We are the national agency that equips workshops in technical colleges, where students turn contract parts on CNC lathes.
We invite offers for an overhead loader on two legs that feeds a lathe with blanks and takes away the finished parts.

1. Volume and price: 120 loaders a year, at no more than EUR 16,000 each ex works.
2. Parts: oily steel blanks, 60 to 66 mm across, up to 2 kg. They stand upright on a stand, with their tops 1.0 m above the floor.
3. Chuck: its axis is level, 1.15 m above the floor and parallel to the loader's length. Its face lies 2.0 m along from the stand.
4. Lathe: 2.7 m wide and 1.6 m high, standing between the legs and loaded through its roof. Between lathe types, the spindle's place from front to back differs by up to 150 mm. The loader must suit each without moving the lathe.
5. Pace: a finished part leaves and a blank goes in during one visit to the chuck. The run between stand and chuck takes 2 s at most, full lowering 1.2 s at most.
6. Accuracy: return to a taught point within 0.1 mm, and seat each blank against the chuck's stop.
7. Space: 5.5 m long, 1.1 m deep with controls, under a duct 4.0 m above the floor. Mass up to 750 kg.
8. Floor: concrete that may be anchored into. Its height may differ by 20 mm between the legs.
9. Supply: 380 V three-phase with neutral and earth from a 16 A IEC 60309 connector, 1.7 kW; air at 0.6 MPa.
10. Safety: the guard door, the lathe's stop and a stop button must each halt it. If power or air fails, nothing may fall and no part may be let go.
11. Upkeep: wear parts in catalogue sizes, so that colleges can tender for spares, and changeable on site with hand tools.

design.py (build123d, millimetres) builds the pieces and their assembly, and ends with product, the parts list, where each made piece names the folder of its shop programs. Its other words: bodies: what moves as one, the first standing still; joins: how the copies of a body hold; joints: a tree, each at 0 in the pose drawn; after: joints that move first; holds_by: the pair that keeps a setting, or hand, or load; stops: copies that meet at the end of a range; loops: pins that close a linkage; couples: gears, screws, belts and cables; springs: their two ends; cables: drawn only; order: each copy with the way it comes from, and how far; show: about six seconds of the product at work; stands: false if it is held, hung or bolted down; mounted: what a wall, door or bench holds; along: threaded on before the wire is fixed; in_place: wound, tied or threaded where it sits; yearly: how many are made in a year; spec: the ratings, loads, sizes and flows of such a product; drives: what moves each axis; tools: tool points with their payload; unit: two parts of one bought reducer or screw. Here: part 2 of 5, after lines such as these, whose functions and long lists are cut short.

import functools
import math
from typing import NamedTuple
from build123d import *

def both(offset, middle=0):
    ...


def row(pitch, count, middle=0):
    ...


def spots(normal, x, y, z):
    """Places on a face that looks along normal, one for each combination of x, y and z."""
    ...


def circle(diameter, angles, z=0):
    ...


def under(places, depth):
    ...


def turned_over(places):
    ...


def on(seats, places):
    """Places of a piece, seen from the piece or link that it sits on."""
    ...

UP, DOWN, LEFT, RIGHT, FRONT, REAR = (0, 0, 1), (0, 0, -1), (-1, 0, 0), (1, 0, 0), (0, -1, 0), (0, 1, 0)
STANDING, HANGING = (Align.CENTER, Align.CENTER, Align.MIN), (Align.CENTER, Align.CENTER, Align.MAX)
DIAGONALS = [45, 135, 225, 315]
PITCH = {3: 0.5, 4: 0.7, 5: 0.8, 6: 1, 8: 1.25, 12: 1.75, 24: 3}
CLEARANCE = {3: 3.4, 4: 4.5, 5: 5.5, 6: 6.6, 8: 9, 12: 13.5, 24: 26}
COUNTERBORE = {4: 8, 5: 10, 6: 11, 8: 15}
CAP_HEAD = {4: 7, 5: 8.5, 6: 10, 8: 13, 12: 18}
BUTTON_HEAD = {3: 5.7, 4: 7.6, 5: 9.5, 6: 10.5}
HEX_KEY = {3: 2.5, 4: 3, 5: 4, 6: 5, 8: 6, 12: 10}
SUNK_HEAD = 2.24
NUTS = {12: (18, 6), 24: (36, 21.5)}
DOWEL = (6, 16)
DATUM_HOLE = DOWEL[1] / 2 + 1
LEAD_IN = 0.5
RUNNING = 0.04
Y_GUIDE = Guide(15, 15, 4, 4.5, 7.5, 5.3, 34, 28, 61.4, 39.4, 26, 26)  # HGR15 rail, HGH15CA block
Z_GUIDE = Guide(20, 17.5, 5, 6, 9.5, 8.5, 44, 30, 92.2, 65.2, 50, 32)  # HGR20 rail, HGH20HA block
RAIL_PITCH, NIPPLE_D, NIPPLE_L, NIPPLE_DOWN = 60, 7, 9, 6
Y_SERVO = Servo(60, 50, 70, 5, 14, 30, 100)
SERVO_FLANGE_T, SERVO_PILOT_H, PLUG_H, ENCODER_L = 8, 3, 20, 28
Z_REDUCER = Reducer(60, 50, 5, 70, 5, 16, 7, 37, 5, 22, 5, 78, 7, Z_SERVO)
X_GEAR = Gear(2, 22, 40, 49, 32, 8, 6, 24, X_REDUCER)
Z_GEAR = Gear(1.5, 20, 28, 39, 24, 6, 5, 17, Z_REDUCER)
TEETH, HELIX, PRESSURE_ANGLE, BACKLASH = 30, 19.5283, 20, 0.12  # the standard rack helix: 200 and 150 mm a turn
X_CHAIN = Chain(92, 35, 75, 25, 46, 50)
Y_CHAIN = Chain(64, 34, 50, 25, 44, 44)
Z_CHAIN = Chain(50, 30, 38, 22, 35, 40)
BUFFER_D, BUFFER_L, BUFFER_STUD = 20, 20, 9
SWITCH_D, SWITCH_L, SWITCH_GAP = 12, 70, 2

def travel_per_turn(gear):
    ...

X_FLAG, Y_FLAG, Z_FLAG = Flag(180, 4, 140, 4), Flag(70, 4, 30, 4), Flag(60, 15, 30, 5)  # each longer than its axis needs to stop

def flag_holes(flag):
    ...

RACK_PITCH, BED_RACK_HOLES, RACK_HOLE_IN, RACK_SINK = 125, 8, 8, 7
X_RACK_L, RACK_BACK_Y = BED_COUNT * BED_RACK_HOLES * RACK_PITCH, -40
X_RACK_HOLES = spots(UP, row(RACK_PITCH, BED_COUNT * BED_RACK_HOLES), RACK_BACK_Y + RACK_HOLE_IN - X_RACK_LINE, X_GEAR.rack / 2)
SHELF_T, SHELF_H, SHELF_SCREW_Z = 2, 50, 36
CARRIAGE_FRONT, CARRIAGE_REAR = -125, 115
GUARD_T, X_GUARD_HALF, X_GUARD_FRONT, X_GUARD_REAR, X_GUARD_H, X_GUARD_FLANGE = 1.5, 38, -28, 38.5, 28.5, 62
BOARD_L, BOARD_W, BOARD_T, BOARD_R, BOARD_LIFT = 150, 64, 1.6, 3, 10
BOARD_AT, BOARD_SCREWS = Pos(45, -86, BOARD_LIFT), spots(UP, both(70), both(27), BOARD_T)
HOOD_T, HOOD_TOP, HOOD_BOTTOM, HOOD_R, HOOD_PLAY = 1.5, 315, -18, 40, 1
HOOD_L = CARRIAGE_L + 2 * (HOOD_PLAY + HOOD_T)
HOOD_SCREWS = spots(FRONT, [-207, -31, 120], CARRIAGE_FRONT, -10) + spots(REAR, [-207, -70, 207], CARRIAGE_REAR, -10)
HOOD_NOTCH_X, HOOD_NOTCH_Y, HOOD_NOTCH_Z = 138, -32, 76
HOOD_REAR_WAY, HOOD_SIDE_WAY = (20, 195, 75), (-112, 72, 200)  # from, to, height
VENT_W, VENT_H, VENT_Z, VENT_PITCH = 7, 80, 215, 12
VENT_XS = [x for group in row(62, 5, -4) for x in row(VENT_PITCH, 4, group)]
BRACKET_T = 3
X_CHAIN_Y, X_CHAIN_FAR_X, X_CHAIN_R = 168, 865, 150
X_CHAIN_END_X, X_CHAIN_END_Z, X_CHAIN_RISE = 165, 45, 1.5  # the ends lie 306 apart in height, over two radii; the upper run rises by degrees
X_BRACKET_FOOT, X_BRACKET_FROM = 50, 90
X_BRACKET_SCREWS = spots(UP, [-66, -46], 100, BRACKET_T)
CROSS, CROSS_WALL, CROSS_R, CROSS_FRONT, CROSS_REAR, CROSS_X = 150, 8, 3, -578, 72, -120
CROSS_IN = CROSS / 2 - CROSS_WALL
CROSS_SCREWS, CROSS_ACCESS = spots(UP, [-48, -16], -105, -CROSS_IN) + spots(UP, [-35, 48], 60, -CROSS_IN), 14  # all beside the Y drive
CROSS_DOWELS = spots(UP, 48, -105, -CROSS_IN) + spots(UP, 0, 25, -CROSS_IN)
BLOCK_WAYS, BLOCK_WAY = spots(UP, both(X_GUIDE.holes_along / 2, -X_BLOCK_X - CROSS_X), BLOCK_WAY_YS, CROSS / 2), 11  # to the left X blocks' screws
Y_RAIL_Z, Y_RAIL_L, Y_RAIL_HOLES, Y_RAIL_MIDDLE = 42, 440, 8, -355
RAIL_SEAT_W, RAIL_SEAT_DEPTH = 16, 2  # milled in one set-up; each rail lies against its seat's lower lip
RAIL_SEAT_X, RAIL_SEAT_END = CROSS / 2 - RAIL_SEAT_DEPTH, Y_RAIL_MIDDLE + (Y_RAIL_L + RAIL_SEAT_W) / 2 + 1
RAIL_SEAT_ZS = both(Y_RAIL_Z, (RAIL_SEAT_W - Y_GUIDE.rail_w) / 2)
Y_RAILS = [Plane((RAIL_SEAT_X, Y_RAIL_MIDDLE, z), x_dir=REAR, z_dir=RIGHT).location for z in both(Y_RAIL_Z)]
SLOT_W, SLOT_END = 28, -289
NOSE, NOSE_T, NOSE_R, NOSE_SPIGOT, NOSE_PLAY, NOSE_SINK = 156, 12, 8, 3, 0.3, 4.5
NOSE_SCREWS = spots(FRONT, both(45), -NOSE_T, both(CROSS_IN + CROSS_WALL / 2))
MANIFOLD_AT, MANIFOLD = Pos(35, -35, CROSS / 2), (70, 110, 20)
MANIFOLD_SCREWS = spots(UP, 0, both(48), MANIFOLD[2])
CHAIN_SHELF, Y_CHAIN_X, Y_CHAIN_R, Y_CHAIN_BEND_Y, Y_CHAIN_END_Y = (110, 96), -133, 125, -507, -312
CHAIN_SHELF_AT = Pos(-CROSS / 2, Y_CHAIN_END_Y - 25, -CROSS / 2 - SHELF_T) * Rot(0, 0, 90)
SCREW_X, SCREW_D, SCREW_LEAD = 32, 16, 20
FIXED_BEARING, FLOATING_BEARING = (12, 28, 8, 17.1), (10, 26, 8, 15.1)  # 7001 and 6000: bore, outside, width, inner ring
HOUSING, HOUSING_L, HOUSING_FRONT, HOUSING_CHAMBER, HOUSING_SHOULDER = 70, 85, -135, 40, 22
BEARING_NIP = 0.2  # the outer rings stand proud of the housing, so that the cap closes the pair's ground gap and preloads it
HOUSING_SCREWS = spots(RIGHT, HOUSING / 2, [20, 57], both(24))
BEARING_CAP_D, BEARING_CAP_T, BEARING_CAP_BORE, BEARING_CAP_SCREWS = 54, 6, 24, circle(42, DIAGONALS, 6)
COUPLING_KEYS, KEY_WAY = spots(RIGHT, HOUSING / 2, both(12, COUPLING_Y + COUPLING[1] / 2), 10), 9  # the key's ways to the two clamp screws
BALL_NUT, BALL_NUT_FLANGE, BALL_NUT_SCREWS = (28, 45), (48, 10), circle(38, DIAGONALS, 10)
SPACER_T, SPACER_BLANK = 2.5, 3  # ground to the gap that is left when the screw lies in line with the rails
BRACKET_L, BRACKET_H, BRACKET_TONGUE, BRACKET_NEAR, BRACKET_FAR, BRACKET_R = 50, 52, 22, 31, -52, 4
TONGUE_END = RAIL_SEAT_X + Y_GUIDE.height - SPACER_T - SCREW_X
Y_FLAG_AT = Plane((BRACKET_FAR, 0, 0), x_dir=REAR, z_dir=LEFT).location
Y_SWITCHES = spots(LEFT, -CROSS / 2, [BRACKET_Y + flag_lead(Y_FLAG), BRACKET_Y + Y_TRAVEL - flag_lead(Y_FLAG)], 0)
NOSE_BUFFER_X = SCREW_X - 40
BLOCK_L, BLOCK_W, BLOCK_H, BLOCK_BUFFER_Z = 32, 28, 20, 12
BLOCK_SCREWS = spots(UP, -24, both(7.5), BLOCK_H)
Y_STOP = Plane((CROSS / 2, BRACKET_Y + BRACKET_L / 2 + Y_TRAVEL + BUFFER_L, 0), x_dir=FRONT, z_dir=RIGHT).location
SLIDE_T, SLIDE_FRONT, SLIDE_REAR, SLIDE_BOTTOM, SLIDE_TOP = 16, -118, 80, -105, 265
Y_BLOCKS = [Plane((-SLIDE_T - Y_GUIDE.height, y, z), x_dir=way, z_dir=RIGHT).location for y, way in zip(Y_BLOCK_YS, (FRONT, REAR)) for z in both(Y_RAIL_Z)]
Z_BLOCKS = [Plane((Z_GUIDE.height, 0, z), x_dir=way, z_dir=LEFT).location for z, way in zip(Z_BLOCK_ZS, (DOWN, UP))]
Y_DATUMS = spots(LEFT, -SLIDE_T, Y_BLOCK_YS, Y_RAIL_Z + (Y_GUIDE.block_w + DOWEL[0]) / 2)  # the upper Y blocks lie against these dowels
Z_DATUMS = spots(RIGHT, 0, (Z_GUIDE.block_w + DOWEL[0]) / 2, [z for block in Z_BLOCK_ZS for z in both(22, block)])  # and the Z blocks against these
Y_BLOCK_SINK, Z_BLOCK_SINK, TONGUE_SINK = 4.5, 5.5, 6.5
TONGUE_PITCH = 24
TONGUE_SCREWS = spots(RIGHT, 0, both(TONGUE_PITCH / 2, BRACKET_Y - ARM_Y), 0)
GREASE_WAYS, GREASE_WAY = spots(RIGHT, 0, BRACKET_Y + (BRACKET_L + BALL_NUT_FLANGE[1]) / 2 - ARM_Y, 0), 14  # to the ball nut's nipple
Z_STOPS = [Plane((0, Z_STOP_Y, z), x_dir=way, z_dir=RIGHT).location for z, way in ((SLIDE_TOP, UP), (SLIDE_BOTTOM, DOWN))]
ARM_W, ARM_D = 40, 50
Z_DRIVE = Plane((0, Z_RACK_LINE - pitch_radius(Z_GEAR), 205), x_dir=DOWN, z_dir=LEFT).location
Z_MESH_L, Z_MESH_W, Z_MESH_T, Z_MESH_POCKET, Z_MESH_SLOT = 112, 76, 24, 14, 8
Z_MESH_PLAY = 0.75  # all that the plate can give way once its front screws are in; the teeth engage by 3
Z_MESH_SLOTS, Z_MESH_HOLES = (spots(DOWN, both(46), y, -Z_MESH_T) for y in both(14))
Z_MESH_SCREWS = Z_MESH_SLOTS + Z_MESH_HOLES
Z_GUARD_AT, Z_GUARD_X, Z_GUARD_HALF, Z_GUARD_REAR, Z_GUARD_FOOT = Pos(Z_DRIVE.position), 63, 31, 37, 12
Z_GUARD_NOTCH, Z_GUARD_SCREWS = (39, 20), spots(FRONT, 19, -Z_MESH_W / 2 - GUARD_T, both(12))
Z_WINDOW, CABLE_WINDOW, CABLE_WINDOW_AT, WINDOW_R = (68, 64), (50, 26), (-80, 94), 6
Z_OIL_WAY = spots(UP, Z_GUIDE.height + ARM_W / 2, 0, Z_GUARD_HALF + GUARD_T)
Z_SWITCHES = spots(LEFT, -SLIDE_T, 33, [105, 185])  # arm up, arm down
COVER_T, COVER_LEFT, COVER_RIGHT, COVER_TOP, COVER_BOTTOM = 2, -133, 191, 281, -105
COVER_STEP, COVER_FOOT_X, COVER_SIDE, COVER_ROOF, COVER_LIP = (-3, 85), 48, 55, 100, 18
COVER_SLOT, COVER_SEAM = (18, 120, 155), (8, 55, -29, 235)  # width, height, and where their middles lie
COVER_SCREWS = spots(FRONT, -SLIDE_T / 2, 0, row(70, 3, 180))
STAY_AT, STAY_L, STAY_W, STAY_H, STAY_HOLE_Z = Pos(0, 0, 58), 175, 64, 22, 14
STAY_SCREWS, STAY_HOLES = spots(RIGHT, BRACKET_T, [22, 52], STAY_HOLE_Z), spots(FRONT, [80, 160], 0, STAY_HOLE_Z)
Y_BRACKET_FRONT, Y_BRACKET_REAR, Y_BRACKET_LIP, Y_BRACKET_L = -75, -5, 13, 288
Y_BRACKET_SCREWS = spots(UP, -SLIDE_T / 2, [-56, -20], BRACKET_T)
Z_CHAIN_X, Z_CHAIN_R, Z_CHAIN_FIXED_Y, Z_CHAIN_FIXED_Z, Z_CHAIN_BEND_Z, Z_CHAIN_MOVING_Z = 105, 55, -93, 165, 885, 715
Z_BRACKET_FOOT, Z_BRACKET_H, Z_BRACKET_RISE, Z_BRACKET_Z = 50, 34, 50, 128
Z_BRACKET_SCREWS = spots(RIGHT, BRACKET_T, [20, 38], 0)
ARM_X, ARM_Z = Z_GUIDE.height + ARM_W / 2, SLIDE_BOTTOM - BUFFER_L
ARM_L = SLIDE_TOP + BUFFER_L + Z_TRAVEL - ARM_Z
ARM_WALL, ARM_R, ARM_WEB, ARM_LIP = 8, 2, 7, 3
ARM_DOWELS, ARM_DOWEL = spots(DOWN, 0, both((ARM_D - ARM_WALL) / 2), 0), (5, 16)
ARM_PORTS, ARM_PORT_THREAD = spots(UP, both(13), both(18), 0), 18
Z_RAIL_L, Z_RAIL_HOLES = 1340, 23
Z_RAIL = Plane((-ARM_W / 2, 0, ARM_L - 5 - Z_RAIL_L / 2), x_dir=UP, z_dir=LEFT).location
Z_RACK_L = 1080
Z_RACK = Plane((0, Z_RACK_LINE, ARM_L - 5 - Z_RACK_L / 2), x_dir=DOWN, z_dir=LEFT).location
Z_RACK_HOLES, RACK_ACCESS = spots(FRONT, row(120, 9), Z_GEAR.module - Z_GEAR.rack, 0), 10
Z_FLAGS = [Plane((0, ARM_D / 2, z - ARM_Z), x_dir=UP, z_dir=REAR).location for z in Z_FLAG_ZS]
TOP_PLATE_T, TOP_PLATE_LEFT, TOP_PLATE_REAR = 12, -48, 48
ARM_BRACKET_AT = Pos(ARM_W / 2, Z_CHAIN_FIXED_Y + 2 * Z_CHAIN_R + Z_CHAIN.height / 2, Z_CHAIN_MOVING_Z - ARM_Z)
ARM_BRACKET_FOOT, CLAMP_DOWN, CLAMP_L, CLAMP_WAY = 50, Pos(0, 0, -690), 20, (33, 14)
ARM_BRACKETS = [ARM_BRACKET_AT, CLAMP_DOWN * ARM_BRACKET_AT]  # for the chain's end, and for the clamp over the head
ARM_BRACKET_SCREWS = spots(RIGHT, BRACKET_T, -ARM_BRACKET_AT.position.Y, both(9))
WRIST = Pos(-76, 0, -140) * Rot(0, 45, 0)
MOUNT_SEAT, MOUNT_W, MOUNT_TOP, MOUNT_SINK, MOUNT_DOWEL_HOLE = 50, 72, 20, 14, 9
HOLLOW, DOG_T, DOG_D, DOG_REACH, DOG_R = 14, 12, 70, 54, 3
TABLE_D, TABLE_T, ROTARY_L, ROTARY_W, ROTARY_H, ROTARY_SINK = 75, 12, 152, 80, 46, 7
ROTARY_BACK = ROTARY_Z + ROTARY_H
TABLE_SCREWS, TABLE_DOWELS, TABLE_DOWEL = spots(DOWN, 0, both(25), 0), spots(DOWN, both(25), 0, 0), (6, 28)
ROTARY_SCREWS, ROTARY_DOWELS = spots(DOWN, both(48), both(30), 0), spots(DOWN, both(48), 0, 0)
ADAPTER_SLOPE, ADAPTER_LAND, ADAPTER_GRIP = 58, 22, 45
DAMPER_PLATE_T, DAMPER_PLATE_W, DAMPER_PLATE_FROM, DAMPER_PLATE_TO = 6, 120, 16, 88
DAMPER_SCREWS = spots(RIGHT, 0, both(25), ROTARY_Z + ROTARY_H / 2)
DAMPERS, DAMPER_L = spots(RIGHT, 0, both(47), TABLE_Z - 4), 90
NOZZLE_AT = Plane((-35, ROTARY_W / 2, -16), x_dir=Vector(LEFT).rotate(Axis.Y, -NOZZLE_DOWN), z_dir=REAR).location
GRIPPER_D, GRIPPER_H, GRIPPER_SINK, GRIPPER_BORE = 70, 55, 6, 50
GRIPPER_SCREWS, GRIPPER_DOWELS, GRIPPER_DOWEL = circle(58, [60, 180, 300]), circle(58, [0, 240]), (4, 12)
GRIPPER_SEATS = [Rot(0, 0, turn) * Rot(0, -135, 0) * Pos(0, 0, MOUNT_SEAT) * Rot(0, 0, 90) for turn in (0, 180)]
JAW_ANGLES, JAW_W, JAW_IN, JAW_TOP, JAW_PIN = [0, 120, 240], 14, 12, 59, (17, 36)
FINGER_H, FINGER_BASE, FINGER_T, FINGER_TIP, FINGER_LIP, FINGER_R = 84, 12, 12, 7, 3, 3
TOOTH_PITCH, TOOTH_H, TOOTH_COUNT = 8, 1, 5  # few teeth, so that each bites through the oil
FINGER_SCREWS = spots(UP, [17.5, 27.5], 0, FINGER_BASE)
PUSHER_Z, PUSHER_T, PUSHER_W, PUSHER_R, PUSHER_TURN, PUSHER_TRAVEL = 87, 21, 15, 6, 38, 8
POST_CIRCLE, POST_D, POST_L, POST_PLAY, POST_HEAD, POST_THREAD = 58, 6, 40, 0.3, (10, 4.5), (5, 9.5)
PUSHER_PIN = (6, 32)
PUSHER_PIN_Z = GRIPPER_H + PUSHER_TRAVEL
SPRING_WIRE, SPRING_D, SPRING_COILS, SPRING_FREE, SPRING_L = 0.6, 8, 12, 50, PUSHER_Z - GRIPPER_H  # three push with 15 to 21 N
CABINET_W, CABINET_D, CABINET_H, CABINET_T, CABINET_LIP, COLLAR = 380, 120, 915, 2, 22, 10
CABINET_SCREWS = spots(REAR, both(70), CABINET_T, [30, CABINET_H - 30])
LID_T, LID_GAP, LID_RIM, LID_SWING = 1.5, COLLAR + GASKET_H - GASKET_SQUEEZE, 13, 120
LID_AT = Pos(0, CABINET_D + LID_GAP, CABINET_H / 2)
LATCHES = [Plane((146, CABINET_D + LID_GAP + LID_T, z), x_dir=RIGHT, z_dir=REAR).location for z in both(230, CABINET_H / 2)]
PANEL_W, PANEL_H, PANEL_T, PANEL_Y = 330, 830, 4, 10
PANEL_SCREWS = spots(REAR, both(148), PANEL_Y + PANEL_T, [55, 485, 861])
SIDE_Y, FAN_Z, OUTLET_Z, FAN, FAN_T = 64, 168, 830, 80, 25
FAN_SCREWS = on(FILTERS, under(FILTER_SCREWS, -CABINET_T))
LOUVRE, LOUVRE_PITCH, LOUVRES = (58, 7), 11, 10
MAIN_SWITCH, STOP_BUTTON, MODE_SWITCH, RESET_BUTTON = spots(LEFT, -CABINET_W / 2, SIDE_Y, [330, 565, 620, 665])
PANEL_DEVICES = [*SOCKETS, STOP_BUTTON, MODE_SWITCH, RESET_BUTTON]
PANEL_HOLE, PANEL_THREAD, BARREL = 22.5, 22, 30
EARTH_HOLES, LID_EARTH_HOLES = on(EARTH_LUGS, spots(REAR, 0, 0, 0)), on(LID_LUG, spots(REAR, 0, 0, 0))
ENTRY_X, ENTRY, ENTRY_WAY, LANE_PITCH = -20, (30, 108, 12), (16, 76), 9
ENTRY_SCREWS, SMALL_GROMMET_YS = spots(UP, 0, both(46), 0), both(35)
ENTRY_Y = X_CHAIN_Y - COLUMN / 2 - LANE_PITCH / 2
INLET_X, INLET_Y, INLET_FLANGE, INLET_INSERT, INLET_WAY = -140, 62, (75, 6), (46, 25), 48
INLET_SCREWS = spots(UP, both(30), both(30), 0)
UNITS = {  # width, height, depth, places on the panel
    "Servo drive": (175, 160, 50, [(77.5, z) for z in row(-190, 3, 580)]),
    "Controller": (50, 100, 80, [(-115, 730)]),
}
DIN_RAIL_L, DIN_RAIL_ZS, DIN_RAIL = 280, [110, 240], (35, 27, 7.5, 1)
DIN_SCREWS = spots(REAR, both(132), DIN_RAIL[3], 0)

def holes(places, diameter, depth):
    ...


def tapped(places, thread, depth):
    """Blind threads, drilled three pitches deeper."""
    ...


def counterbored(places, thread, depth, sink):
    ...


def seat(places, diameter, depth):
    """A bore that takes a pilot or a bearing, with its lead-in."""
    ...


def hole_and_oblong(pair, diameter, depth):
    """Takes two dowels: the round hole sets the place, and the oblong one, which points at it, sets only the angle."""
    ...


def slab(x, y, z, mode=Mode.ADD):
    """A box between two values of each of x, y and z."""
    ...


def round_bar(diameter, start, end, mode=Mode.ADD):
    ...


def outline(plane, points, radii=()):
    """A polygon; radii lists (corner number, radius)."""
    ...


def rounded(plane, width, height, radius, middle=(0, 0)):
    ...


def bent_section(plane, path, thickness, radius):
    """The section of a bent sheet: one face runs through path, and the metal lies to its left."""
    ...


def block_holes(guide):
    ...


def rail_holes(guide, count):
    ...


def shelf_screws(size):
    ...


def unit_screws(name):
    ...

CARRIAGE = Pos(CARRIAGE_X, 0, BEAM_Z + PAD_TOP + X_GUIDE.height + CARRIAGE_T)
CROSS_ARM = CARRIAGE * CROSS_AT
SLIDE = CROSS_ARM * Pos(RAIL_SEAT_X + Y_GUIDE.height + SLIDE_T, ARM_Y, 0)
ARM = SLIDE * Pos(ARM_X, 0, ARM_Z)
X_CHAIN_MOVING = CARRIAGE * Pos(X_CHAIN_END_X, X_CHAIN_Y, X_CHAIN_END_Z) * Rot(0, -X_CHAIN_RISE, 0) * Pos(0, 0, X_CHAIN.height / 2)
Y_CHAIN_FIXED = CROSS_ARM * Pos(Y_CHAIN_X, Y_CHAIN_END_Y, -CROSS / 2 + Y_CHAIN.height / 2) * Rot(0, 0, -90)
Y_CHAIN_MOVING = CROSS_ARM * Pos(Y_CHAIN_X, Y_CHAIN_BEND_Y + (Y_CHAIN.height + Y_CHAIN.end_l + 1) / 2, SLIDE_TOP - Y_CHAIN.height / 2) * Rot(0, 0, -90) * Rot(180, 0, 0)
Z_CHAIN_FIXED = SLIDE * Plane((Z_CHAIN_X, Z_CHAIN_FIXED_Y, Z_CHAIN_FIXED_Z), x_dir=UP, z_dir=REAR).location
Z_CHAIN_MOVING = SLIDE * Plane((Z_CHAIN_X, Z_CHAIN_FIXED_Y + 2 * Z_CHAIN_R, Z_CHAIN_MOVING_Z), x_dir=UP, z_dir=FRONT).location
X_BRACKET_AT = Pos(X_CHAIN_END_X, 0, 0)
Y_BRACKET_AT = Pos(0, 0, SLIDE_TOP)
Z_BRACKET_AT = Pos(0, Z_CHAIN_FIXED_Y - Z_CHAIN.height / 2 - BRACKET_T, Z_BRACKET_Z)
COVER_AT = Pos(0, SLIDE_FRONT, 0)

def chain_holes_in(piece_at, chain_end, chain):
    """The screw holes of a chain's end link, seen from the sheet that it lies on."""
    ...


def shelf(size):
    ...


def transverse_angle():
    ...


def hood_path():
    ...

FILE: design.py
def make_hood():
    front, rear = both(HOOD_T, CARRIAGE_FRONT), both(HOOD_T, CARRIAGE_REAR)
    with BuildPart() as hood:
        extrude(bent_section(Plane.YZ, hood_path(), HOOD_T, HOOD_R), HOOD_L / 2, both=True)
        slab(both(CROSS / 2 + 2, CROSS_X), front, (HOOD_BOTTOM, CROSS + 2), Mode.SUBTRACT)
        slab((HOOD_NOTCH_X, HOOD_L / 2), front, (HOOD_BOTTOM, HOOD_NOTCH_Z), Mode.SUBTRACT)
        slab(HOOD_REAR_WAY[:2], rear, (HOOD_BOTTOM, HOOD_REAR_WAY[2]), Mode.SUBTRACT)
        with BuildSketch(Plane.XZ.offset(-CARRIAGE_FRONT)):
            with Locations(*[(x, VENT_Z) for x in VENT_XS]):
                SlotOverall(VENT_H, VENT_W, rotation=90)
        extrude(amount=HOOD_T, mode=Mode.SUBTRACT)
        holes(under(HOOD_SCREWS, -HOOD_T), CLEARANCE[4], HOOD_T)
    return hood.part


def hood_end(notch_y, notch_z):
    with BuildPart() as end:
        extrude(outline(Plane.YZ, hood_path()[::-1], [(1, HOOD_R), (2, HOOD_R)]), HOOD_T)
        slab((0, HOOD_T), notch_y, (HOOD_BOTTOM, notch_z), Mode.SUBTRACT)
    return end.part


def make_hood_right_end():
    return hood_end((CARRIAGE_FRONT, HOOD_NOTCH_Y), HOOD_NOTCH_Z)


def make_hood_left_end():
    return hood_end(HOOD_SIDE_WAY[:2], HOOD_SIDE_WAY[2])


def make_x_chain_bracket():
    """Steps up from the carriage plate to the X chain's moving end"""
    half, slope = X_CHAIN.end_l / 2, math.radians(X_CHAIN_RISE)
    top, climb = X_CHAIN_END_Z - BRACKET_T / math.cos(slope), math.tan(slope)
    step = -half - BRACKET_T
    path = [(step - X_BRACKET_FOOT, 0), (step, 0), (step, top + step * climb), (half, top + half * climb)]
    with BuildPart() as bracket:
        extrude(bent_section(Plane.XZ.offset(-X_BRACKET_FROM), path, BRACKET_T, BRACKET_T), X_CHAIN_Y + X_CHAIN.width / 2 - X_BRACKET_FROM, dir=REAR)
        holes(X_BRACKET_SCREWS, CLEARANCE[5], BRACKET_T)
        holes(chain_holes_in(CARRIAGE * X_BRACKET_AT, X_CHAIN_MOVING, X_CHAIN), CLEARANCE[5], BRACKET_T)
    return bracket.part


def make_junction_board():
    """Feeds the valves' seven coils and gathers the switch leads"""
    with BuildPart() as board:
        extrude(rounded(Plane.XY, BOARD_L, BOARD_W, BOARD_R), BOARD_T)
        holes(BOARD_SCREWS, 3.2, BOARD_T)
    return board.part


# ---- Cross arm and Y drive ----
def make_cross_arm():
    with BuildPart() as tube:
        with BuildSketch(Plane.XZ.offset(-CROSS_REAR)):
            RectangleRounded(CROSS, CROSS, CROSS_R)
            Rectangle(2 * CROSS_IN, 2 * CROSS_IN, mode=Mode.SUBTRACT)
        extrude(amount=CROSS_REAR - CROSS_FRONT)
        with BuildSketch(Plane.YZ.offset(CROSS_IN)):  # the nut bracket's way
            with Locations((CROSS_FRONT, 0)):
                SlotOverall(2 * (SLOT_END - CROSS_FRONT), SLOT_W)
        extrude(amount=CROSS_WALL, mode=Mode.SUBTRACT)
        with BuildSketch(Plane.YZ.offset(RAIL_SEAT_X)):
            with Locations(*[(CROSS_FRONT, z) for z in RAIL_SEAT_ZS]):
                SlotOverall(2 * (RAIL_SEAT_END - CROSS_FRONT), RAIL_SEAT_W)
        extrude(amount=RAIL_SEAT_DEPTH, mode=Mode.SUBTRACT)
        holes(on(Pos(SCREW_X, HOUSING_FRONT, 0), under(COUPLING_KEYS, -CROSS_WALL)), KEY_WAY, CROSS_WALL)
        holes(on(Y_RAILS, under(rail_holes(Y_GUIDE, Y_RAIL_HOLES), Y_GUIDE.rail_h)), Y_GUIDE.screw, CROSS_WALL)
        holes(on(Y_STOP, under(BLOCK_SCREWS, BLOCK_H)), 5, CROSS_WALL)
        holes(on(Pos(SCREW_X, HOUSING_FRONT, 0), under(HOUSING_SCREWS, -CROSS_WALL)), CLEARANCE[6], CROSS_WALL)
        holes(CROSS_SCREWS, CLEARANCE[8], CROSS_WALL)
        hole_and_oblong(CROSS_DOWELS, DOWEL[0], CROSS_WALL)
        holes(under(CROSS_SCREWS, CROSS_WALL - CROSS), CROSS_ACCESS, CROSS_WALL)
        holes(BLOCK_WAYS, BLOCK_WAY, CROSS)
        holes(Y_SWITCHES, SWITCH_D, CROSS_WALL)
        holes(on(MANIFOLD_AT, under(MANIFOLD_SCREWS, MANIFOLD[2])), 4, CROSS_WALL)
        holes(on(CHAIN_SHELF_AT, under(shelf_screws(CHAIN_SHELF), SHELF_T)), 5, CROSS_WALL)
        tapped(on(Pos(0, CROSS_FRONT, 0), under(NOSE_SCREWS, NOSE_T)), 4, 11)
    return tube.part


def make_nose_plate():
    """Closes the cross arm, and holds the floating bearing and the front buffer."""
    spigot = 2 * (CROSS_IN - NOSE_PLAY)
    with BuildPart() as plate:
        extrude(rounded(Plane.XZ, NOSE, NOSE, NOSE_R), NOSE_T)
        extrude(rounded(Plane.XZ, spigot, spigot, WINDOW_R), -NOSE_SPIGOT)
        chamfer(plate.edges().group_by(Axis.Y)[-1], LEAD_IN)
        seat(spots(REAR, SCREW_X, NOSE_SPIGOT, 0), FLOATING_BEARING[1], FLOATING_BEARING[2] + 2)
        counterbored(NOSE_SCREWS, 4, NOSE_T, NOSE_SINK)
        tapped(spots(REAR, NOSE_BUFFER_X, NOSE_SPIGOT, 0), 6, BUFFER_STUD + 0.5)
    return plate.part


def make_bearing_housing():
    """Holds the ball screw's fixed bearings in line with the Y motor"""
    front, rear = spots(FRONT, 0, BEARING_NIP, 0), spots(REAR, 0, HOUSING_L, 0)
    with BuildPart() as housing:
        slab(both(HOUSING / 2), (BEARING_NIP, HOUSING_L), both(HOUSING / 2))
        seat(front, FIXED_BEARING[1], 2 * FIXED_BEARING[2] - BEARING_NIP)
        holes(front, BEARING_CAP_BORE, HOUSING_SHOULDER)
        holes(rear, HOUSING_CHAMBER, HOUSING_L - HOUSING_SHOULDER)
        seat(rear, Y_SERVO.pilot, SERVO_PILOT_H + 1)
        holes(COUPLING_KEYS, KEY_WAY, HOUSING / 2)
        tapped(on(Rot(90, 0, 0), under(BEARING_CAP_SCREWS, BEARING_CAP_T + BEARING_NIP)), 4, 11)
        tapped(on(Pos(0, HOUSING_L, 0) * Rot(-90, 0, 0), circle(Y_SERVO.circle, DIAGONALS)), Y_SERVO.screw, 12)
        tapped(HOUSING_SCREWS, 6, 14)
    return housing.part


def make_bearing_cap():
    """Clamps the fixed bearings' outer rings"""
    with BuildPart() as cap:
        Cylinder(BEARING_CAP_D / 2, BEARING_CAP_T, align=STANDING)
        chamfer(cap.edges().sort_by(Axis.Z)[-1], LEAD_IN)
        holes([Pos(0, 0, BEARING_CAP_T)], BEARING_CAP_BORE, BEARING_CAP_T)
        holes(BEARING_CAP_SCREWS, CLEARANCE[4], BEARING_CAP_T)
    return cap.part


def make_nut_bracket():
    """Holds the ball nut; its tongue reaches the slide plate through the cross arm's slot"""
    reach, high, tongue = TONGUE_END, BRACKET_H / 2, BRACKET_TONGUE / 2
    points = [(BRACKET_FAR, -high), (BRACKET_NEAR, -high), (BRACKET_NEAR, -tongue), (reach, -tongue), (reach, tongue), (BRACKET_NEAR, tongue), (BRACKET_NEAR, high), (BRACKET_FAR, high)]
    with BuildPart() as bracket:
        extrude(outline(Plane.XZ, points, [(2, BRACKET_R + 2.5), (5, BRACKET_R + 2.5), (0, BRACKET_R), (7, BRACKET_R), (1, BRACKET_R), (6, BRACKET_R)]), BRACKET_L / 2, both=True)
        seat(spots(REAR, 0, BRACKET_L / 2, 0), BALL_NUT[0], BRACKET_L)
        tapped(on(Pos(0, BRACKET_L / 2, 0) * Rot(-90, 0, 0), under(BALL_NUT_SCREWS, BALL_NUT_FLANGE[1])), 5, 12)
        tapped(spots(RIGHT, reach, both(TONGUE_PITCH / 2), 0), 6, 15)
        tapped(on(Y_FLAG_AT, flag_holes(Y_FLAG)), Y_FLAG.screw, 10)
    return bracket.part


def make_tongue_spacer():
    """Fills the gap between tongue and slide plate, so that the nut is not pulled off the screw's line"""
    with BuildPart() as spacer:
        extrude(rounded(Plane.XY, BRACKET_L, BRACKET_TONGUE, 2), SPACER_T)
        holes(spots(UP, both(TONGUE_PITCH / 2), 0, SPACER_T), CLEARANCE[6], SPACER_T)
    return spacer.part


def make_buffer_block():
    """Carries a buffer at the ends of Y and Z"""
    with BuildPart() as block:
        slab((-BLOCK_L, 0), both(BLOCK_W / 2), (0, BLOCK_H))
        holes(BLOCK_SCREWS, CLEARANCE[5], BLOCK_H)
        tapped(spots(RIGHT, 0, 0, BLOCK_BUFFER_Z), 6, BUFFER_STUD + 2)
    return block.part


def make_chain_shelf():
    with BuildPart() as angle:
        add(shelf(CHAIN_SHELF))
        holes(chain_holes_in(CROSS_ARM * CHAIN_SHELF_AT, Y_CHAIN_FIXED, Y_CHAIN), CLEARANCE[5], SHELF_T)
    return angle.part


# ---- Slide ----
def make_slide_plate():
    with BuildPart() as plate:
        slab((-SLIDE_T, 0), (SLIDE_FRONT, SLIDE_REAR), (SLIDE_BOTTOM, SLIDE_TOP))
        extrude(rounded(Plane.YZ, *Z_WINDOW, WINDOW_R, (Z_DRIVE.position.Y, Z_DRIVE.position.Z)), -SLIDE_T, mode=Mode.SUBTRACT)
        extrude(rounded(Plane.YZ, *CABLE_WINDOW, WINDOW_R, CABLE_WINDOW_AT), -SLIDE_T, mode=Mode.SUBTRACT)
        counterbored(on(Y_BLOCKS, under(block_holes(Y_GUIDE), -SLIDE_T)), Y_GUIDE.screw, SLIDE_T, Y_BLOCK_SINK)
        counterbored(on(Z_BLOCKS, under(block_holes(Z_GUIDE), -SLIDE_T)), Z_GUIDE.screw, SLIDE_T, Z_BLOCK_SINK)
        counterbored(TONGUE_SCREWS, 6, SLIDE_T, TONGUE_SINK)
        holes(on(Z_DRIVE, under(Z_MESH_SCREWS, Z_MESH_T)), 6, SLIDE_T)
        holes(on(Z_STOPS, under(BLOCK_SCREWS, BLOCK_H)), 5, SLIDE_T)
        holes(on(Z_BRACKET_AT, under(Z_BRACKET_SCREWS, BRACKET_T)), 5, SLIDE_T)
        holes(Z_SWITCHES, SWITCH_D, SLIDE_T)
        holes(Y_DATUMS + Z_DATUMS, DOWEL[0], DATUM_HOLE)
        holes(GREASE_WAYS, GREASE_WAY, SLIDE_T)
        holes(on(COVER_AT * STAY_AT, under(STAY_SCREWS, BRACKET_T)), 5, SLIDE_T)
        tapped(on(COVER_AT, COVER_SCREWS), 4, 10)
        tapped(on(Y_BRACKET_AT, under(Y_BRACKET_SCREWS, BRACKET_T)), 5, 11)
    return plate.part


def make_z_mesh_plate():
    """Carries the Z reducer in a pocket. It stands back in two slots while the arm is fed in; two wide holes then leave just enough to set the mesh"""
    pocket = Z_REDUCER.flange + 4
    with BuildPart() as plate:
        extrude(rounded(Plane.XY, Z_MESH_L, Z_MESH_W, WINDOW_R), -Z_MESH_T)
        extrude(rounded(Plane.XY, pocket, pocket, WINDOW_R), -Z_MESH_POCKET, mode=Mode.SUBTRACT)
        seat([Pos(0, 0, -Z_MESH_POCKET)], Z_REDUCER.pilot, Z_MESH_T)
        holes(circle(Z_REDUCER.circle, DIAGONALS), CLEARANCE[Z_REDUCER.screw], Z_MESH_T)
        with BuildSketch():
            with Locations(*[(p.position.X, p.position.Y) for p in Z_MESH_SLOTS]):
                SlotCenterToCenter(Z_MESH_SLOT, CLEARANCE[6], rotation=90)
        extrude(amount=-Z_MESH_T, mode=Mode.SUBTRACT)
        holes(Z_MESH_HOLES, 6 + 2 * Z_MESH_PLAY, Z_MESH_T)
        tapped(on(Z_DRIVE.inverse() * Z_GUARD_AT, under(Z_GUARD_SCREWS, GUARD_T)), 4, 8)
    return plate.part


def make_z_guard():
    """A folded box over the Z pinion, notched for the rack"""
    front, near = -Z_MESH_W / 2, Z_MESH_T + 2
    with BuildPart() as guard:
        face = [(Z_GUARD_FOOT, front), (Z_GUARD_X, front), (Z_GUARD_X, Z_GUARD_REAR)]
        extrude(bent_section(Plane.XY, face[::-1], GUARD_T, GUARD_T), Z_GUARD_HALF - GUARD_T, both=True)
        ends = [(near, Z_GUARD_HALF), (Z_GUARD_X, Z_GUARD_HALF), (Z_GUARD_X, -Z_GUARD_HALF), (near, -Z_GUARD_HALF)]
        extrude(bent_section(Plane.XZ.offset(-Z_GUARD_REAR), ends, GUARD_T, GUARD_T), Z_GUARD_REAR - front - GUARD_T, dir=FRONT)
        for side in (-1, 1):
            slab((Z_GUARD_NOTCH[0], Z_GUARD_X + GUARD_T), (Z_GUARD_NOTCH[1], Z_GUARD_REAR), (side * (Z_GUARD_HALF - GUARD_T), side * (Z_GUARD_HALF + GUARD_T)), Mode.SUBTRACT)
        holes(Z_GUARD_SCREWS + Z_OIL_WAY, CLEARANCE[4], GUARD_T)
    return guard.part


def make_z_cover():
    """The stepped face in front of the Z drive, with a side, a lip and a roof folded back."""
    bend = 2 * COVER_T
    left, right, top = COVER_LEFT + bend, COVER_RIGHT - bend, COVER_TOP - bend
    face = [(left, COVER_STEP[1]), COVER_STEP, (COVER_FOOT_X, COVER_BOTTOM), (right, COVER_BOTTOM), (right, top), (left, top)]
    with BuildPart() as cover:
        extrude(outline(Plane.XZ, face), COVER_T)
        side = [(right - COVER_T, -COVER_T), (COVER_RIGHT, -COVER_T), (COVER_RIGHT, COVER_SIDE)]
        extrude(bent_section(Plane.XY.offset(COVER_BOTTOM), side, COVER_T, COVER_T), top - COVER_BOTTOM, dir=UP)
        lip = [(COVER_LEFT, COVER_LIP), (COVER_LEFT, -COVER_T), (left + COVER_T, -COVER_T)]
        extrude(bent_section(Plane.XY.offset(COVER_STEP[1]), lip, COVER_T, COVER_T), top - COVER_STEP[1], dir=UP)
        roof = [(COVER_ROOF, COVER_TOP), (-COVER_T, COVER_TOP), (-COVER_T, top - COVER_T)]
        extrude(bent_section(Plane.YZ.offset(left), roof, COVER_T, COVER_T), COVER_STEP[0] - SLIDE_T / 2 - left, dir=RIGHT)
        extrude(rounded(Plane.YZ.offset(COVER_RIGHT), *COVER_SLOT[:2], 4, (COVER_SIDE / 2, COVER_SLOT[2])), -COVER_T, mode=Mode.SUBTRACT)
        extrude(rounded(Plane.XZ, *COVER_SEAM[:2], 3, COVER_SEAM[2:]), COVER_T, mode=Mode.SUBTRACT)
        holes(under(COVER_SCREWS + on(STAY_AT, STAY_HOLES), -COVER_T), CLEARANCE[4], COVER_T)
    return cover.part


def make_cover_stay():
    """A gusset from the slide plate that backs the Z cover's overhang"""
    bend, land = 2 * BRACKET_T, STAY_HOLE_Z
    flange = [(0, STAY_H), (0, 0), (land, 0)]
    with BuildPart() as stay:
        extrude(outline(Plane.XY, [(bend, bend), (STAY_L, bend), (STAY_L, land), (land, STAY_W), (bend, STAY_W)]), BRACKET_T)
        extrude(bent_section(Plane.YZ.offset(bend), flange, BRACKET_T, BRACKET_T), STAY_L - bend, dir=RIGHT)
        extrude(bent_section(Plane.XZ.offset(-bend), flange, BRACKET_T, BRACKET_T), STAY_W - bend, dir=REAR)
        holes(STAY_SCREWS, CLEARANCE[5], BRACKET_T)
        holes(STAY_HOLES, CLEARANCE[4], BRACKET_T)
    return stay.part


def make_y_chain_bracket():
    """Reaches over the Z motor to the Y chain's moving end."""
    with BuildPart() as bracket:
        path = [(Y_BRACKET_FRONT, Y_BRACKET_LIP), (Y_BRACKET_FRONT, 0), (Y_BRACKET_REAR, 0)]
        extrude(bent_section(Plane.YZ, path, BRACKET_T, BRACKET_T), Y_BRACKET_L, dir=LEFT)
        holes(Y_BRACKET_SCREWS, CLEARANCE[5], BRACKET_T)
        holes(chain_holes_in(SLIDE * Y_BRACKET_AT, Y_CHAIN_MOVING, Y_CHAIN), CLEARANCE[5], BRACKET_T)
    return bracket.part


def make_z_chain_bracket():
    """Holds the Z chain's fixed end in front of the pinion"""
    reach, top = Z_CHAIN_X + Z_CHAIN.width / 2, Z_CHAIN_FIXED_Z + Z_CHAIN.end_l / 2 - Z_BRACKET_Z
    with BuildPart() as bracket:
        extrude(bent_section(Plane.XY, [(0, Z_BRACKET_FOOT), (0, 0), (reach, 0)], BRACKET_T, BRACKET_T), Z_BRACKET_H / 2, both=True)
        extrude(outline(Plane.XZ, [(Z_BRACKET_RISE, Z_BRACKET_H / 2), (reach, Z_BRACKET_H / 2), (reach, top), (reach - Z_CHAIN.width, top)]), -BRACKET_T)
        holes(Z_BRACKET_SCREWS, CLEARANCE[5], BRACKET_T)
        holes(chain_holes_in(SLIDE * Z_BRACKET_AT, Z_CHAIN_FIXED, Z_CHAIN), CLEARANCE[5], BRACKET_T)
    return bracket.part


# ---- Arm ----
def arm_section():
    """A hollow extrusion with a screw port in each corner and a lip for the rail. Lip and rack seat come from one die"""
    with BuildSketch() as section:
        RectangleRounded(ARM_W, ARM_D, ARM_R)
        with Locations((-ARM_W / 2, -Z_GUIDE.rail_w / 2)):
            Rectangle(ARM_LIP, 2 * ARM_LIP, align=Align.MAX)
        with BuildSketch(mode=Mode.SUBTRACT) as hollow:
            Rectangle(ARM_W - 2 * ARM_WALL, ARM_D - 2 * ARM_WALL)
            chamfer(hollow.vertices(), ARM_WEB)
        with Locations(*[(p.position.X, p.position.Y) for p in ARM_PORTS]):
            Circle((6 - PITCH[6]) / 2, mode=Mode.SUBTRACT)
    return section.sketch


def make_arm():
    rack_back = on(Z_RACK, Z_RACK_HOLES)
    with BuildPart() as arm:
        extrude(arm_section(), ARM_L)
        holes(turned_over(ARM_PORTS) + under(ARM_PORTS, -ARM_L), 6, ARM_PORT_THREAD)
        holes(on(Z_RAIL, under(rail_holes(Z_GUIDE, Z_RAIL_HOLES), Z_GUIDE.rail_h)), Z_GUIDE.screw, ARM_WALL)
        holes(under(rack_back, -ARM_WALL), CLEARANCE[5], ARM_WALL)
        holes(under(rack_back, -ARM_D), RACK_ACCESS, ARM_WALL)  # the key's way to the rack screws
        holes(on(Z_FLAGS, flag_holes(Z_FLAG)), Z_FLAG.screw, ARM_WALL)
        holes(ARM_DOWELS, ARM_DOWEL[0], ARM_DOWEL[1] / 2 + 1)
        holes(on(ARM_BRACKETS, under(ARM_BRACKET_SCREWS, BRACKET_T)), 5, ARM_WALL)
    return arm.part

def make_top_plate():
    """Lands on the upper buffer, so that the arm cannot drop out."""
    right, front = ARM_W / 2, -ARM_D / 2
    points = [(-right, front), (right, front), (right, -front), (-right, TOP_PLATE_REAR), (TOP_PLATE_LEFT, TOP_PLATE_REAR), (TOP_PLATE_LEFT, -front / 2)]
    with BuildPart() as plate:
        extrude(outline(Plane.XY, points, [(k, 3) for k in range(len(points))]), TOP_PLATE_T)
        holes(under(ARM_PORTS, -TOP_PLATE_T), CLEARANCE[6], TOP_PLATE_T)
    return plate.part


def make_arm_chain_bracket():
    reach = Z_CHAIN_X + Z_CHAIN.width / 2 - ARM_X - ARM_W / 2
    with BuildPart() as bracket:
        extrude(bent_section(Plane.XY, [(reach, BRACKET_T), (0, BRACKET_T), (0, BRACKET_T - ARM_BRACKET_FOOT)], BRACKET_T, BRACKET_T), Z_CHAIN.end_l / 2, both=True)
        holes(ARM_BRACKET_SCREWS, CLEARANCE[5], BRACKET_T)
        holes(chain_holes_in(ARM * ARM_BRACKET_AT, Z_CHAIN_MOVING, Z_CHAIN), CLEARANCE[5], BRACKET_T)
    return bracket.part


# ---- Head ----
def adapter_outline():
    at = lambda along, up: (WRIST * Pos(along, 0, ROTARY_BACK + up)).position
    high, low, land = at(-ADAPTER_SLOPE, 0), at(ADAPTER_SLOPE, 0), at(ADAPTER_SLOPE, ADAPTER_LAND)
    return [(high.X, 0), (high.X, high.Z), (low.X, low.Z), (land.X, land.Z), (land.X, 0)]


def make_wrist_adapter():
    """Sets the rotary cylinder at 45 degrees under the arm."""
    slope = WRIST * Pos(0, 0, ROTARY_BACK)
    with BuildPart() as adapter:
        extrude(outline(Plane.XZ, adapter_outline()), ROTARY_W / 2, both=True)
        holes(ARM_PORTS, CLEARANCE[6], ADAPTER_GRIP)
        holes(turned_over(under(ARM_PORTS, 2 * ADAPTER_GRIP + ADAPTER_SLOPE)), COUNTERBORE[6] + 1, ADAPTER_GRIP + ADAPTER_SLOPE)
        holes(on(slope, spots(DOWN, 0, 0, 0)), HOLLOW, 2 * ADAPTER_SLOPE)  # the air tubes' way
        tapped(on(slope, ROTARY_SCREWS), 6, 13)
        holes(on(slope, ROTARY_DOWELS), DOWEL[0], DOWEL[1] / 2 + 1)
        hole_and_oblong(turned_over(ARM_DOWELS), ARM_DOWEL[0], ARM_DOWEL[1] / 2 + 1)
        tapped([NOZZLE_AT], 5, 7)
    return adapter.part


def make_damper_plate():
    with BuildPart() as plate:
        extrude(rounded(Plane.YZ, DAMPER_PLATE_W, DAMPER_PLATE_TO - DAMPER_PLATE_FROM, WINDOW_R, (0, (DAMPER_PLATE_FROM + DAMPER_PLATE_TO) / 2)), DAMPER_PLATE_T)
        holes(under(DAMPER_SCREWS, -DAMPER_PLATE_T), CLEARANCE[6], DAMPER_PLATE_T)
        holes(under(DAMPERS, -DAMPER_PLATE_T), 12, DAMPER_PLATE_T)
    return plate.part


def make_dog():
    """Lies between table and mount; each flank of its lug strikes one damper"""
    with BuildPart() as dog:
        with BuildSketch() as sketch:
            Circle(DOG_D / 2)
            Rectangle(DOG_D, DOG_REACH, align=(Align.CENTER, Align.MIN))
            fillet(sketch.vertices().group_by(Axis.Y)[-1], DOG_R)
            Circle(HOLLOW / 2, mode=Mode.SUBTRACT)
        extrude(amount=DOG_T)
        holes(TABLE_SCREWS, CLEARANCE[8], DOG_T)
        holes(TABLE_DOWELS, TABLE_DOWEL[0], DOG_T)
    return dog.part


def mount_outline():
    outer, inner = ((GRIPPER_SEATS[0] * Pos(0, y, 0)).position for y in both(GRIPPER_D / 2))
    return [(outer.X, MOUNT_TOP), (outer.X, outer.Z), (inner.X, inner.Z), (-inner.X, inner.Z), (-outer.X, outer.Z), (-outer.X, MOUNT_TOP)]


MOUNT_BOTTOM = mount_outline()[2][1]


def make_twin_mount():
    """Two gripper seats at right angles; half a turn makes them trade places."""
    with BuildPart() as mount:
        extrude(outline(Plane.XZ, mount_outline()), MOUNT_W / 2, both=True)
        holes([Pos(0, 0, MOUNT_TOP)], HOLLOW, MOUNT_TOP - MOUNT_BOTTOM)
        counterbored(under(TABLE_SCREWS, MOUNT_BOTTOM), 8, MOUNT_TOP - MOUNT_BOTTOM, MOUNT_SINK)
        hole_and_oblong(on(Pos(0, 0, MOUNT_TOP), turned_over(TABLE_DOWELS)), TABLE_DOWEL[0], MOUNT_DOWEL_HOLE)
        tapped(on(GRIPPER_SEATS, GRIPPER_SCREWS), 5, 13)
        holes(on(GRIPPER_SEATS, GRIPPER_DOWELS), GRIPPER_DOWEL[0], GRIPPER_DOWEL[1] / 2 + 1)
    return mount.part


def make_finger():
    """Hooks over the jaw's end, and has a lead-in at its tip and teeth across its grip face; x runs out from the gripper's axis."""
    grip, back = GRIPPER_D / 2, GRIPPER_D / 2 + FINGER_T
    crests = [FINGER_H - 4 - k * TOOTH_PITCH for k in range(TOOTH_COUNT + 1)]  # the last lies behind the blank's end
    grooves = [point for high, low in zip(crests, crests[1:]) for point in ((grip + TOOTH_H, high - TOOTH_H), (grip + TOOTH_H, low + TOOTH_H), (grip, low))]
    points = [(JAW_IN, 0), (grip, 0), (grip, -FINGER_LIP), (back, -FINGER_LIP), (back, FINGER_H / 2), (grip + FINGER_TIP, FINGER_H), (grip + 2, FINGER_H), (grip, FINGER_H - 4), *grooves, (grip, FINGER_BASE), (JAW_IN, FINGER_BASE)]
    with BuildPart() as finger:
        extrude(outline(Plane.XZ, points, [(-2, FINGER_R)]), JAW_W / 2, both=True)
        holes(FINGER_SCREWS, CLEARANCE[5], FINGER_BASE)
    return finger.part


def make_pusher():
    """A sprung star between the fingers that seats the blank in the chuck as the jaws let go"""
    posts = circle(POST_CIRCLE, JAW_ANGLES, PUSHER_T)
    with BuildPart() as star:
        with BuildSketch() as arms:
            with PolarLocations(POST_CIRCLE / 4, len(JAW_ANGLES)):
                SlotCenterToCenter(POST_CIRCLE / 2, PUSHER_W)
            fillet(arms.vertices().sort_by_distance((0, 0, 0))[:len(JAW_ANGLES)], PUSHER_R)
        extrude(amount=PUSHER_T)
        holes(posts, POST_D + POST_PLAY, PUSHER_T)
        holes(posts, POST_HEAD[0] + 1, PUSHER_Z + PUSHER_T - GRIPPER_H - POST_L)
        holes(spots(DOWN, 0, 0, 0), PUSHER_PIN[0], PUSHER_PIN_Z + PUSHER_PIN[1] - PUSHER_Z)
    return star.part


def make_pusher_spring():
    return make_ring(SPRING_D - 2 * SPRING_WIRE, SPRING_D, SPRING_L)


# ---- Cabinet ----
def make_cabinet():
    half = CABINET_W / 2
    collar = half - CABINET_LIP + CABINET_T  # turned outward for the gasket
    side = [(half, 0), (half, CABINET_D), (collar, CABINET_D), (collar, CABINET_D + COLLAR)]
    path = [(-x, y) for x, y in side[::-1]] + side
    with BuildPart() as cabinet:
        extrude(bent_section(Plane.XY, path, CABINET_T, CABINET_T), CABINET_H, dir=UP)
        for x, z in ((half - CABINET_T, FAN_Z), (-half, OUTLET_Z)):
            with BuildSketch(Plane.YZ.offset(x)):
                with Locations(*[(SIDE_Y, height) for height in row(LOUVRE_PITCH, LOUVRES, z)]):
                    SlotOverall(*LOUVRE)
            extrude(amount=CABINET_T, mode=Mode.SUBTRACT)
        holes(CABINET_SCREWS, CLEARANCE[6], CABINET_T)
        holes(FAN_SCREWS + EARTH_HOLES[1:], CLEARANCE[4], CABINET_T)
        holes([MAIN_SWITCH, *PANEL_DEVICES], PANEL_HOLE, CABINET_T)
    return cabinet.part


def cabinet_plan():
    return rounded(Plane.XY, CABINET_W, CABINET_D, 2 * CABINET_T, (0, CABINET_D / 2))


def make_cabinet_end():
    """The cabinet's top; its opening takes the cable entry."""
    with BuildPart() as end:
        extrude(cabinet_plan(), CABINET_T)
        extrude(rounded(Plane.XY, *ENTRY_WAY, 3, (ENTRY_X, ENTRY_Y)), CABINET_T, mode=Mode.SUBTRACT)
        holes(on(Pos(ENTRY_X, ENTRY_Y, CABINET_T), ENTRY_SCREWS), CLEARANCE[4], CABINET_T)
    return end.part


def make_cabinet_floor():
    """Takes the mains inlet"""
    inlet = Pos(INLET_X, INLET_Y, CABINET_T)
    with BuildPart() as floor:
        extrude(cabinet_plan(), CABINET_T)
        holes([inlet], INLET_WAY, CABINET_T)
        holes(on(inlet, INLET_SCREWS), CLEARANCE[4], CABINET_T)
    return floor.part


def make_lip_strip():
    """Carries the cabinet's lip and collar on across top and bottom, so that the gasket bears all round"""
    collar = CABINET_LIP - CABINET_T
    with BuildPart() as strip:
        extrude(bent_section(Plane.YZ, [(0, 0), (0, collar), (COLLAR, collar)], CABINET_T, CABINET_T), CABINET_W / 2 - CABINET_LIP, both=True)
    return strip.part


def make_cabinet_lid():
    """A hinged door with its rim folded in all round, about the middle of its inner face"""
    half_w, half_h = CABINET_W / 2 - LID_T, CABINET_H / 2 + CABINET_T - LID_T
    with BuildPart() as lid:
        for plane, half, across in ((Plane.XY, half_w, half_h), (Plane(Vector(), x_dir=UP, z_dir=LEFT), half_h, half_w)):
            extrude(bent_section(plane, [(-half, -LID_RIM), (-half, 0), (half, 0), (half, -LID_RIM)], LID_T, LID_T), across - LID_T, both=True)
        holes(on(LID_AT.inverse(), LATCHES), PANEL_HOLE, LID_T)
    return lid.part


def unit_seats(name):
    return [Pos(x, PANEL_Y + PANEL_T, z) for x, z in UNITS[name][3]]


DIN_RAILS = [Pos(0, PANEL_Y + PANEL_T, z) for z in DIN_RAIL_ZS]


def make_mounting_panel():
    with BuildPart() as panel:
        extrude(rounded(Plane.XZ.offset(-PANEL_Y), PANEL_W, PANEL_H, 4, (0, CABINET_H / 2)), -PANEL_T)
        holes(PANEL_SCREWS, CLEARANCE[5], PANEL_T)
        for name in UNITS:
            holes(on(unit_seats(name), under(unit_screws(name), 2)), 4, PANEL_T)
        holes(on(DIN_RAILS, under(DIN_SCREWS, DIN_RAIL[3])) + EARTH_HOLES[:1], 4, PANEL_T)
    return panel.part


# ---- Bought: fasteners ----
def shank(thread, length):
    with BuildPart() as rod:
        Cylinder(thread / 2, length, align=HANGING)
        chamfer(rod.edges().sort_by(Axis.Z)[0], min(0.12 * thread, 0.6))
    return rod.part


def key_socket(top, size, depth):
    with BuildSketch(Plane.XY.offset(top)) as hexagon:
        RegularPolygon(size / 2, 6, major_radius=False)
    extrude(hexagon.sketch, -depth, mode=Mode.SUBTRACT)


@functools.cache
def make_cap_screw(thread, length):
    with BuildPart() as screw:
        Cylinder(CAP_HEAD[thread] / 2, thread, align=STANDING)
        chamfer(screw.edges().sort_by(Axis.Z)[-1], 0.08 * thread)
        add(shank(thread, length))
        key_socket(thread, HEX_KEY[thread], 0.55 * thread)
    return screw.part


@functools.cache
def make_button_screw(thread, length):
    rim, top = BUTTON_HEAD[thread] / 2, 0.55 * thread
    with BuildPart() as screw:
        with BuildSketch(Plane.XZ):
            with BuildLine():
                Polyline((0.4 * rim, top), (0, top), (0, 0), (rim, 0), (rim, 0.15 * top))
                RadiusArc((rim, 0.15 * top), (0.4 * rim, top), -1.3 * rim)
            make_face()
        revolve(axis=Axis.Z)
        add(shank(thread, length))
        key_socket(top, 0.6 * thread, 0.6 * top)
    return screw.part


@functools.cache
def make_sunk_screw(thread, length):
    with BuildPart() as screw:
        add(shank(thread, length))
        Cone(thread / 2, SUNK_HEAD * thread / 2, (SUNK_HEAD - 1) * thread / 2, align=HANGING)
        key_socket(0, 0.6 * thread, 0.44 * thread)
    return screw.part


@functools.cache
def make_set_screw(thread, length):
    with BuildPart() as screw:
        add(shank(thread, length))
        key_socket(0, thread / 2, 0.55 * thread)
    return screw.part


def make_shoulder_screw():
    """The foot of its shoulder lies at the origin."""
    with BuildPart() as screw:
        add(shank(*POST_THREAD))
        round_bar(POST_D, 0, POST_L)
        round_bar(POST_HEAD[0], POST_L, POST_L + POST_HEAD[1])
        key_socket(POST_L + POST_HEAD[1], 3, 2.5)
    return screw.part


@functools.cache
def make_nut(thread):
    flats, height = NUTS[thread]
    with BuildPart() as nut:
        Cylinder(flats / math.sqrt(3), height, align=STANDING)
        chamfer(nut.edges().filter_by(GeomType.CIRCLE), 0.06 * flats)
        with BuildSketch():
            RegularPolygon(flats / 2, 6, major_radius=False)
        extrude(amount=height, mode=Mode.INTERSECT)
        Hole(thread / 2)
    return nut.part


@functools.cache
def make_ring(bore, outside, height):
    with BuildPart() as ring:
        Cylinder(outside / 2, height, align=STANDING)
        Hole(bore / 2)
    return ring.part


@functools.cache
def make_dowel(diameter, length):
    with BuildPart() as dowel:
        Cylinder(diameter / 2, length, align=STANDING)
        chamfer(dowel.edges().filter_by(GeomType.CIRCLE), 0.1 * diameter)
    return dowel.part


def make_board_spacer():
    with BuildPart() as spacer:
        with BuildSketch():
            RegularPolygon(2.75, 6, major_radius=False)
        extrude(amount=BOARD_LIFT)
        add(shank(3, 6))
        holes([Pos(0, 0, BOARD_LIFT)], 3, 7)
    return spacer.part


# ---- Bought: guides, racks and drives ----
def rail_section(guide, play=0):
    half, top = guide.rail_w / 2 + play, guide.rail_h + play
    waist, high = 0.74 * guide.rail_w / 2 + play, guide.rail_h
    side = [(half, 0), (half, 0.22 * high + play), (waist, 0.36 * high + play), (waist, 0.52 * high - play), (half, 0.66 * high - play), (half, 0.88 * high + play), (half - 2, top)]
    return outline(Plane.YZ, side + [(-y, z) for y, z in side[::-1]])


def make_rail(guide, length, count):
    with BuildPart() as rail:
        extrude(rail_section(guide), length / 2, both=True)
        holes(rail_holes(guide, count), guide.hole, guide.rail_h)
        holes(rail_holes(guide, count), guide.sink_d, guide.sink)
    return rail.part


def grease_nipple(places):
    with Locations(*places):
        Cylinder(NIPPLE_D / 2, NIPPLE_L / 2, align=STANDING)
        Cylinder(NIPPLE_D / 2 - 1, NIPPLE_L, align=STANDING)


def make_block(guide):
    """A ball block with its two end caps, wipers and grease nipple."""
    skirt = 0.26 * guide.rail_h
    with BuildPart() as block:
        slab(both(guide.steel_l / 2), both(guide.block_w / 2), (skirt, guide.height))
        slab(both(guide.block_l / 2 - 2), both(guide.block_w / 2 - 0.6), (skirt, guide.height - 1))
        slab(both(guide.block_l / 2), both(guide.block_w / 2 - 2), (skirt, guide.height - 3))
        extrude(rail_section(guide, RUNNING), guide.block_l, both=True, mode=Mode.SUBTRACT)
        holes(block_holes(guide), guide.screw, guide.screw + 1)
        grease_nipple(spots(RIGHT, guide.block_l / 2 - 2, 0, guide.height - NIPPLE_DOWN))
    return block.part


def rack(gear, length):
    """Left-hand helical teeth on the pitch line y = 0, with a gap at the origin; the ends are cut along a gap, for butting."""
    pitch, lean, module = travel_per_turn(gear) / TEETH, math.tan(transverse_angle()), gear.module
    slant, last, root = math.tan(math.radians(HELIX)), round(length / 2 / pitch), -1.25 * gear.module
    teeth = [(k * pitch + side * (pitch / 4 + y * lean), y) for k in range(last, -last - 1, -1) for side, y in ((1, module), (1, root), (-1, root), (-1, module))]
    points = [(-last * pitch, root), (-last * pitch, module - gear.rack), (last * pitch, module - gear.rack), (last * pitch, root), *teeth[2:-2]]
    extrude(outline(Plane((-slant * gear.rack / 2, 0, -gear.rack / 2)), points), gear.rack / math.cos(math.radians(HELIX)), dir=(slant, 0, 1), clean=False)


def make_x_rack():
    """Three 1000 lengths butted into one"""
    with BuildPart() as bar:
        rack(X_GEAR, X_RACK_L)
        with Locations(*X_RACK_HOLES):
            CounterBoreHole(CLEARANCE[6] / 2, COUNTERBORE[6] / 2, RACK_SINK, X_GEAR.rack)
    return bar.part


def make_z_rack():
    with BuildPart() as bar:
        rack(Z_GEAR, Z_RACK_L)
        holes(Z_RACK_HOLES, 5, 10)
    return bar.part


def octagon(plane, flats):
    with BuildSketch(plane) as sketch:
        RegularPolygon(flats / 2, 8, major_radius=False, rotation=22.5)
    return sketch.sketch


def servo_plugs(servo):
    """Where the power and the encoder cable meet their plugs."""
    return [Vector(0, servo.flange / 2 + PLUG_H, servo.length - back) for back in (ENCODER_L + 16, ENCODER_L / 2)]


def rotor_shape(servo, play):
    round_bar(servo.shaft + 2 * play, -servo.reach, servo.length - 10 + play)
    round_bar(servo.flange / 2 + 20 * play, 20 - play, servo.length - ENCODER_L - 12 + play)


def make_servo(servo):
    """Flange face at the origin, shaft toward -z: stator case, encoder cap and two plugs."""
    with BuildPart() as case:
        extrude(rounded(Plane.XY, servo.flange, servo.flange, 5), SERVO_FLANGE_T)
        round_bar(servo.pilot, -SERVO_PILOT_H, 0)
        extrude(octagon(Plane.XY, servo.flange - 2), servo.length - ENCODER_L)
        round_bar(servo.flange - 6, 0, servo.length)
        for plug in servo_plugs(servo):
            slab(both(10), (0, plug.Y), both(9, plug.Z))
        holes(circle(servo.circle, DIAGONALS, SERVO_FLANGE_T), CLEARANCE[servo.screw], SERVO_FLANGE_T)
        add(make_rotor(servo, RUNNING), mode=Mode.SUBTRACT)
    return case.part


def make_rotor(servo, play=0):
    with BuildPart() as rotor:
        rotor_shape(servo, play)
    return rotor.part


def make_reducer_output(reducer, play=0):
    """The planet carrier with its keyed shaft."""
    with BuildPart() as output:
        round_bar(reducer.shaft, -reducer.reach, 0)
        round_bar(reducer.shaft + 8 + 2 * play, -reducer.shoulder, 0.2 * reducer.length)
        round_bar(0.7 * reducer.flange + 20 * play, 0.2 * reducer.length - play, 0.45 * reducer.length + play)
        if not play:
            holes(spots(DOWN, 0, 0, -reducer.reach), reducer.end_screw, 2.5 * reducer.end_screw)
            add(key_seat(reducer) * make_key(reducer), mode=Mode.SUBTRACT)
            holes([Pos(0, 0, 0.45 * reducer.length)], 0.2 * reducer.flange + 1, 0.2 * reducer.length + 0.5)
    return output.part


def make_reducer_input(reducer, play=0):
    """The sun gear with the hub that clamps the motor's shaft."""
    motor = reducer.motor
    with BuildPart() as hub:
        round_bar(0.2 * reducer.flange + 2 * play, 0.25 * reducer.length, reducer.length - motor.reach)
        round_bar(motor.shaft + 10 + 2 * play, reducer.length - motor.reach - 6 - play, reducer.length - SERVO_PILOT_H - 1)
        round_bar(motor.shaft + 22 + 20 * play, reducer.length - 20 - play, reducer.length - SERVO_PILOT_H - 5 + play)
        if not play:
            holes([Pos(0, 0, reducer.length)], motor.shaft, motor.reach + 1)
    return hub.part
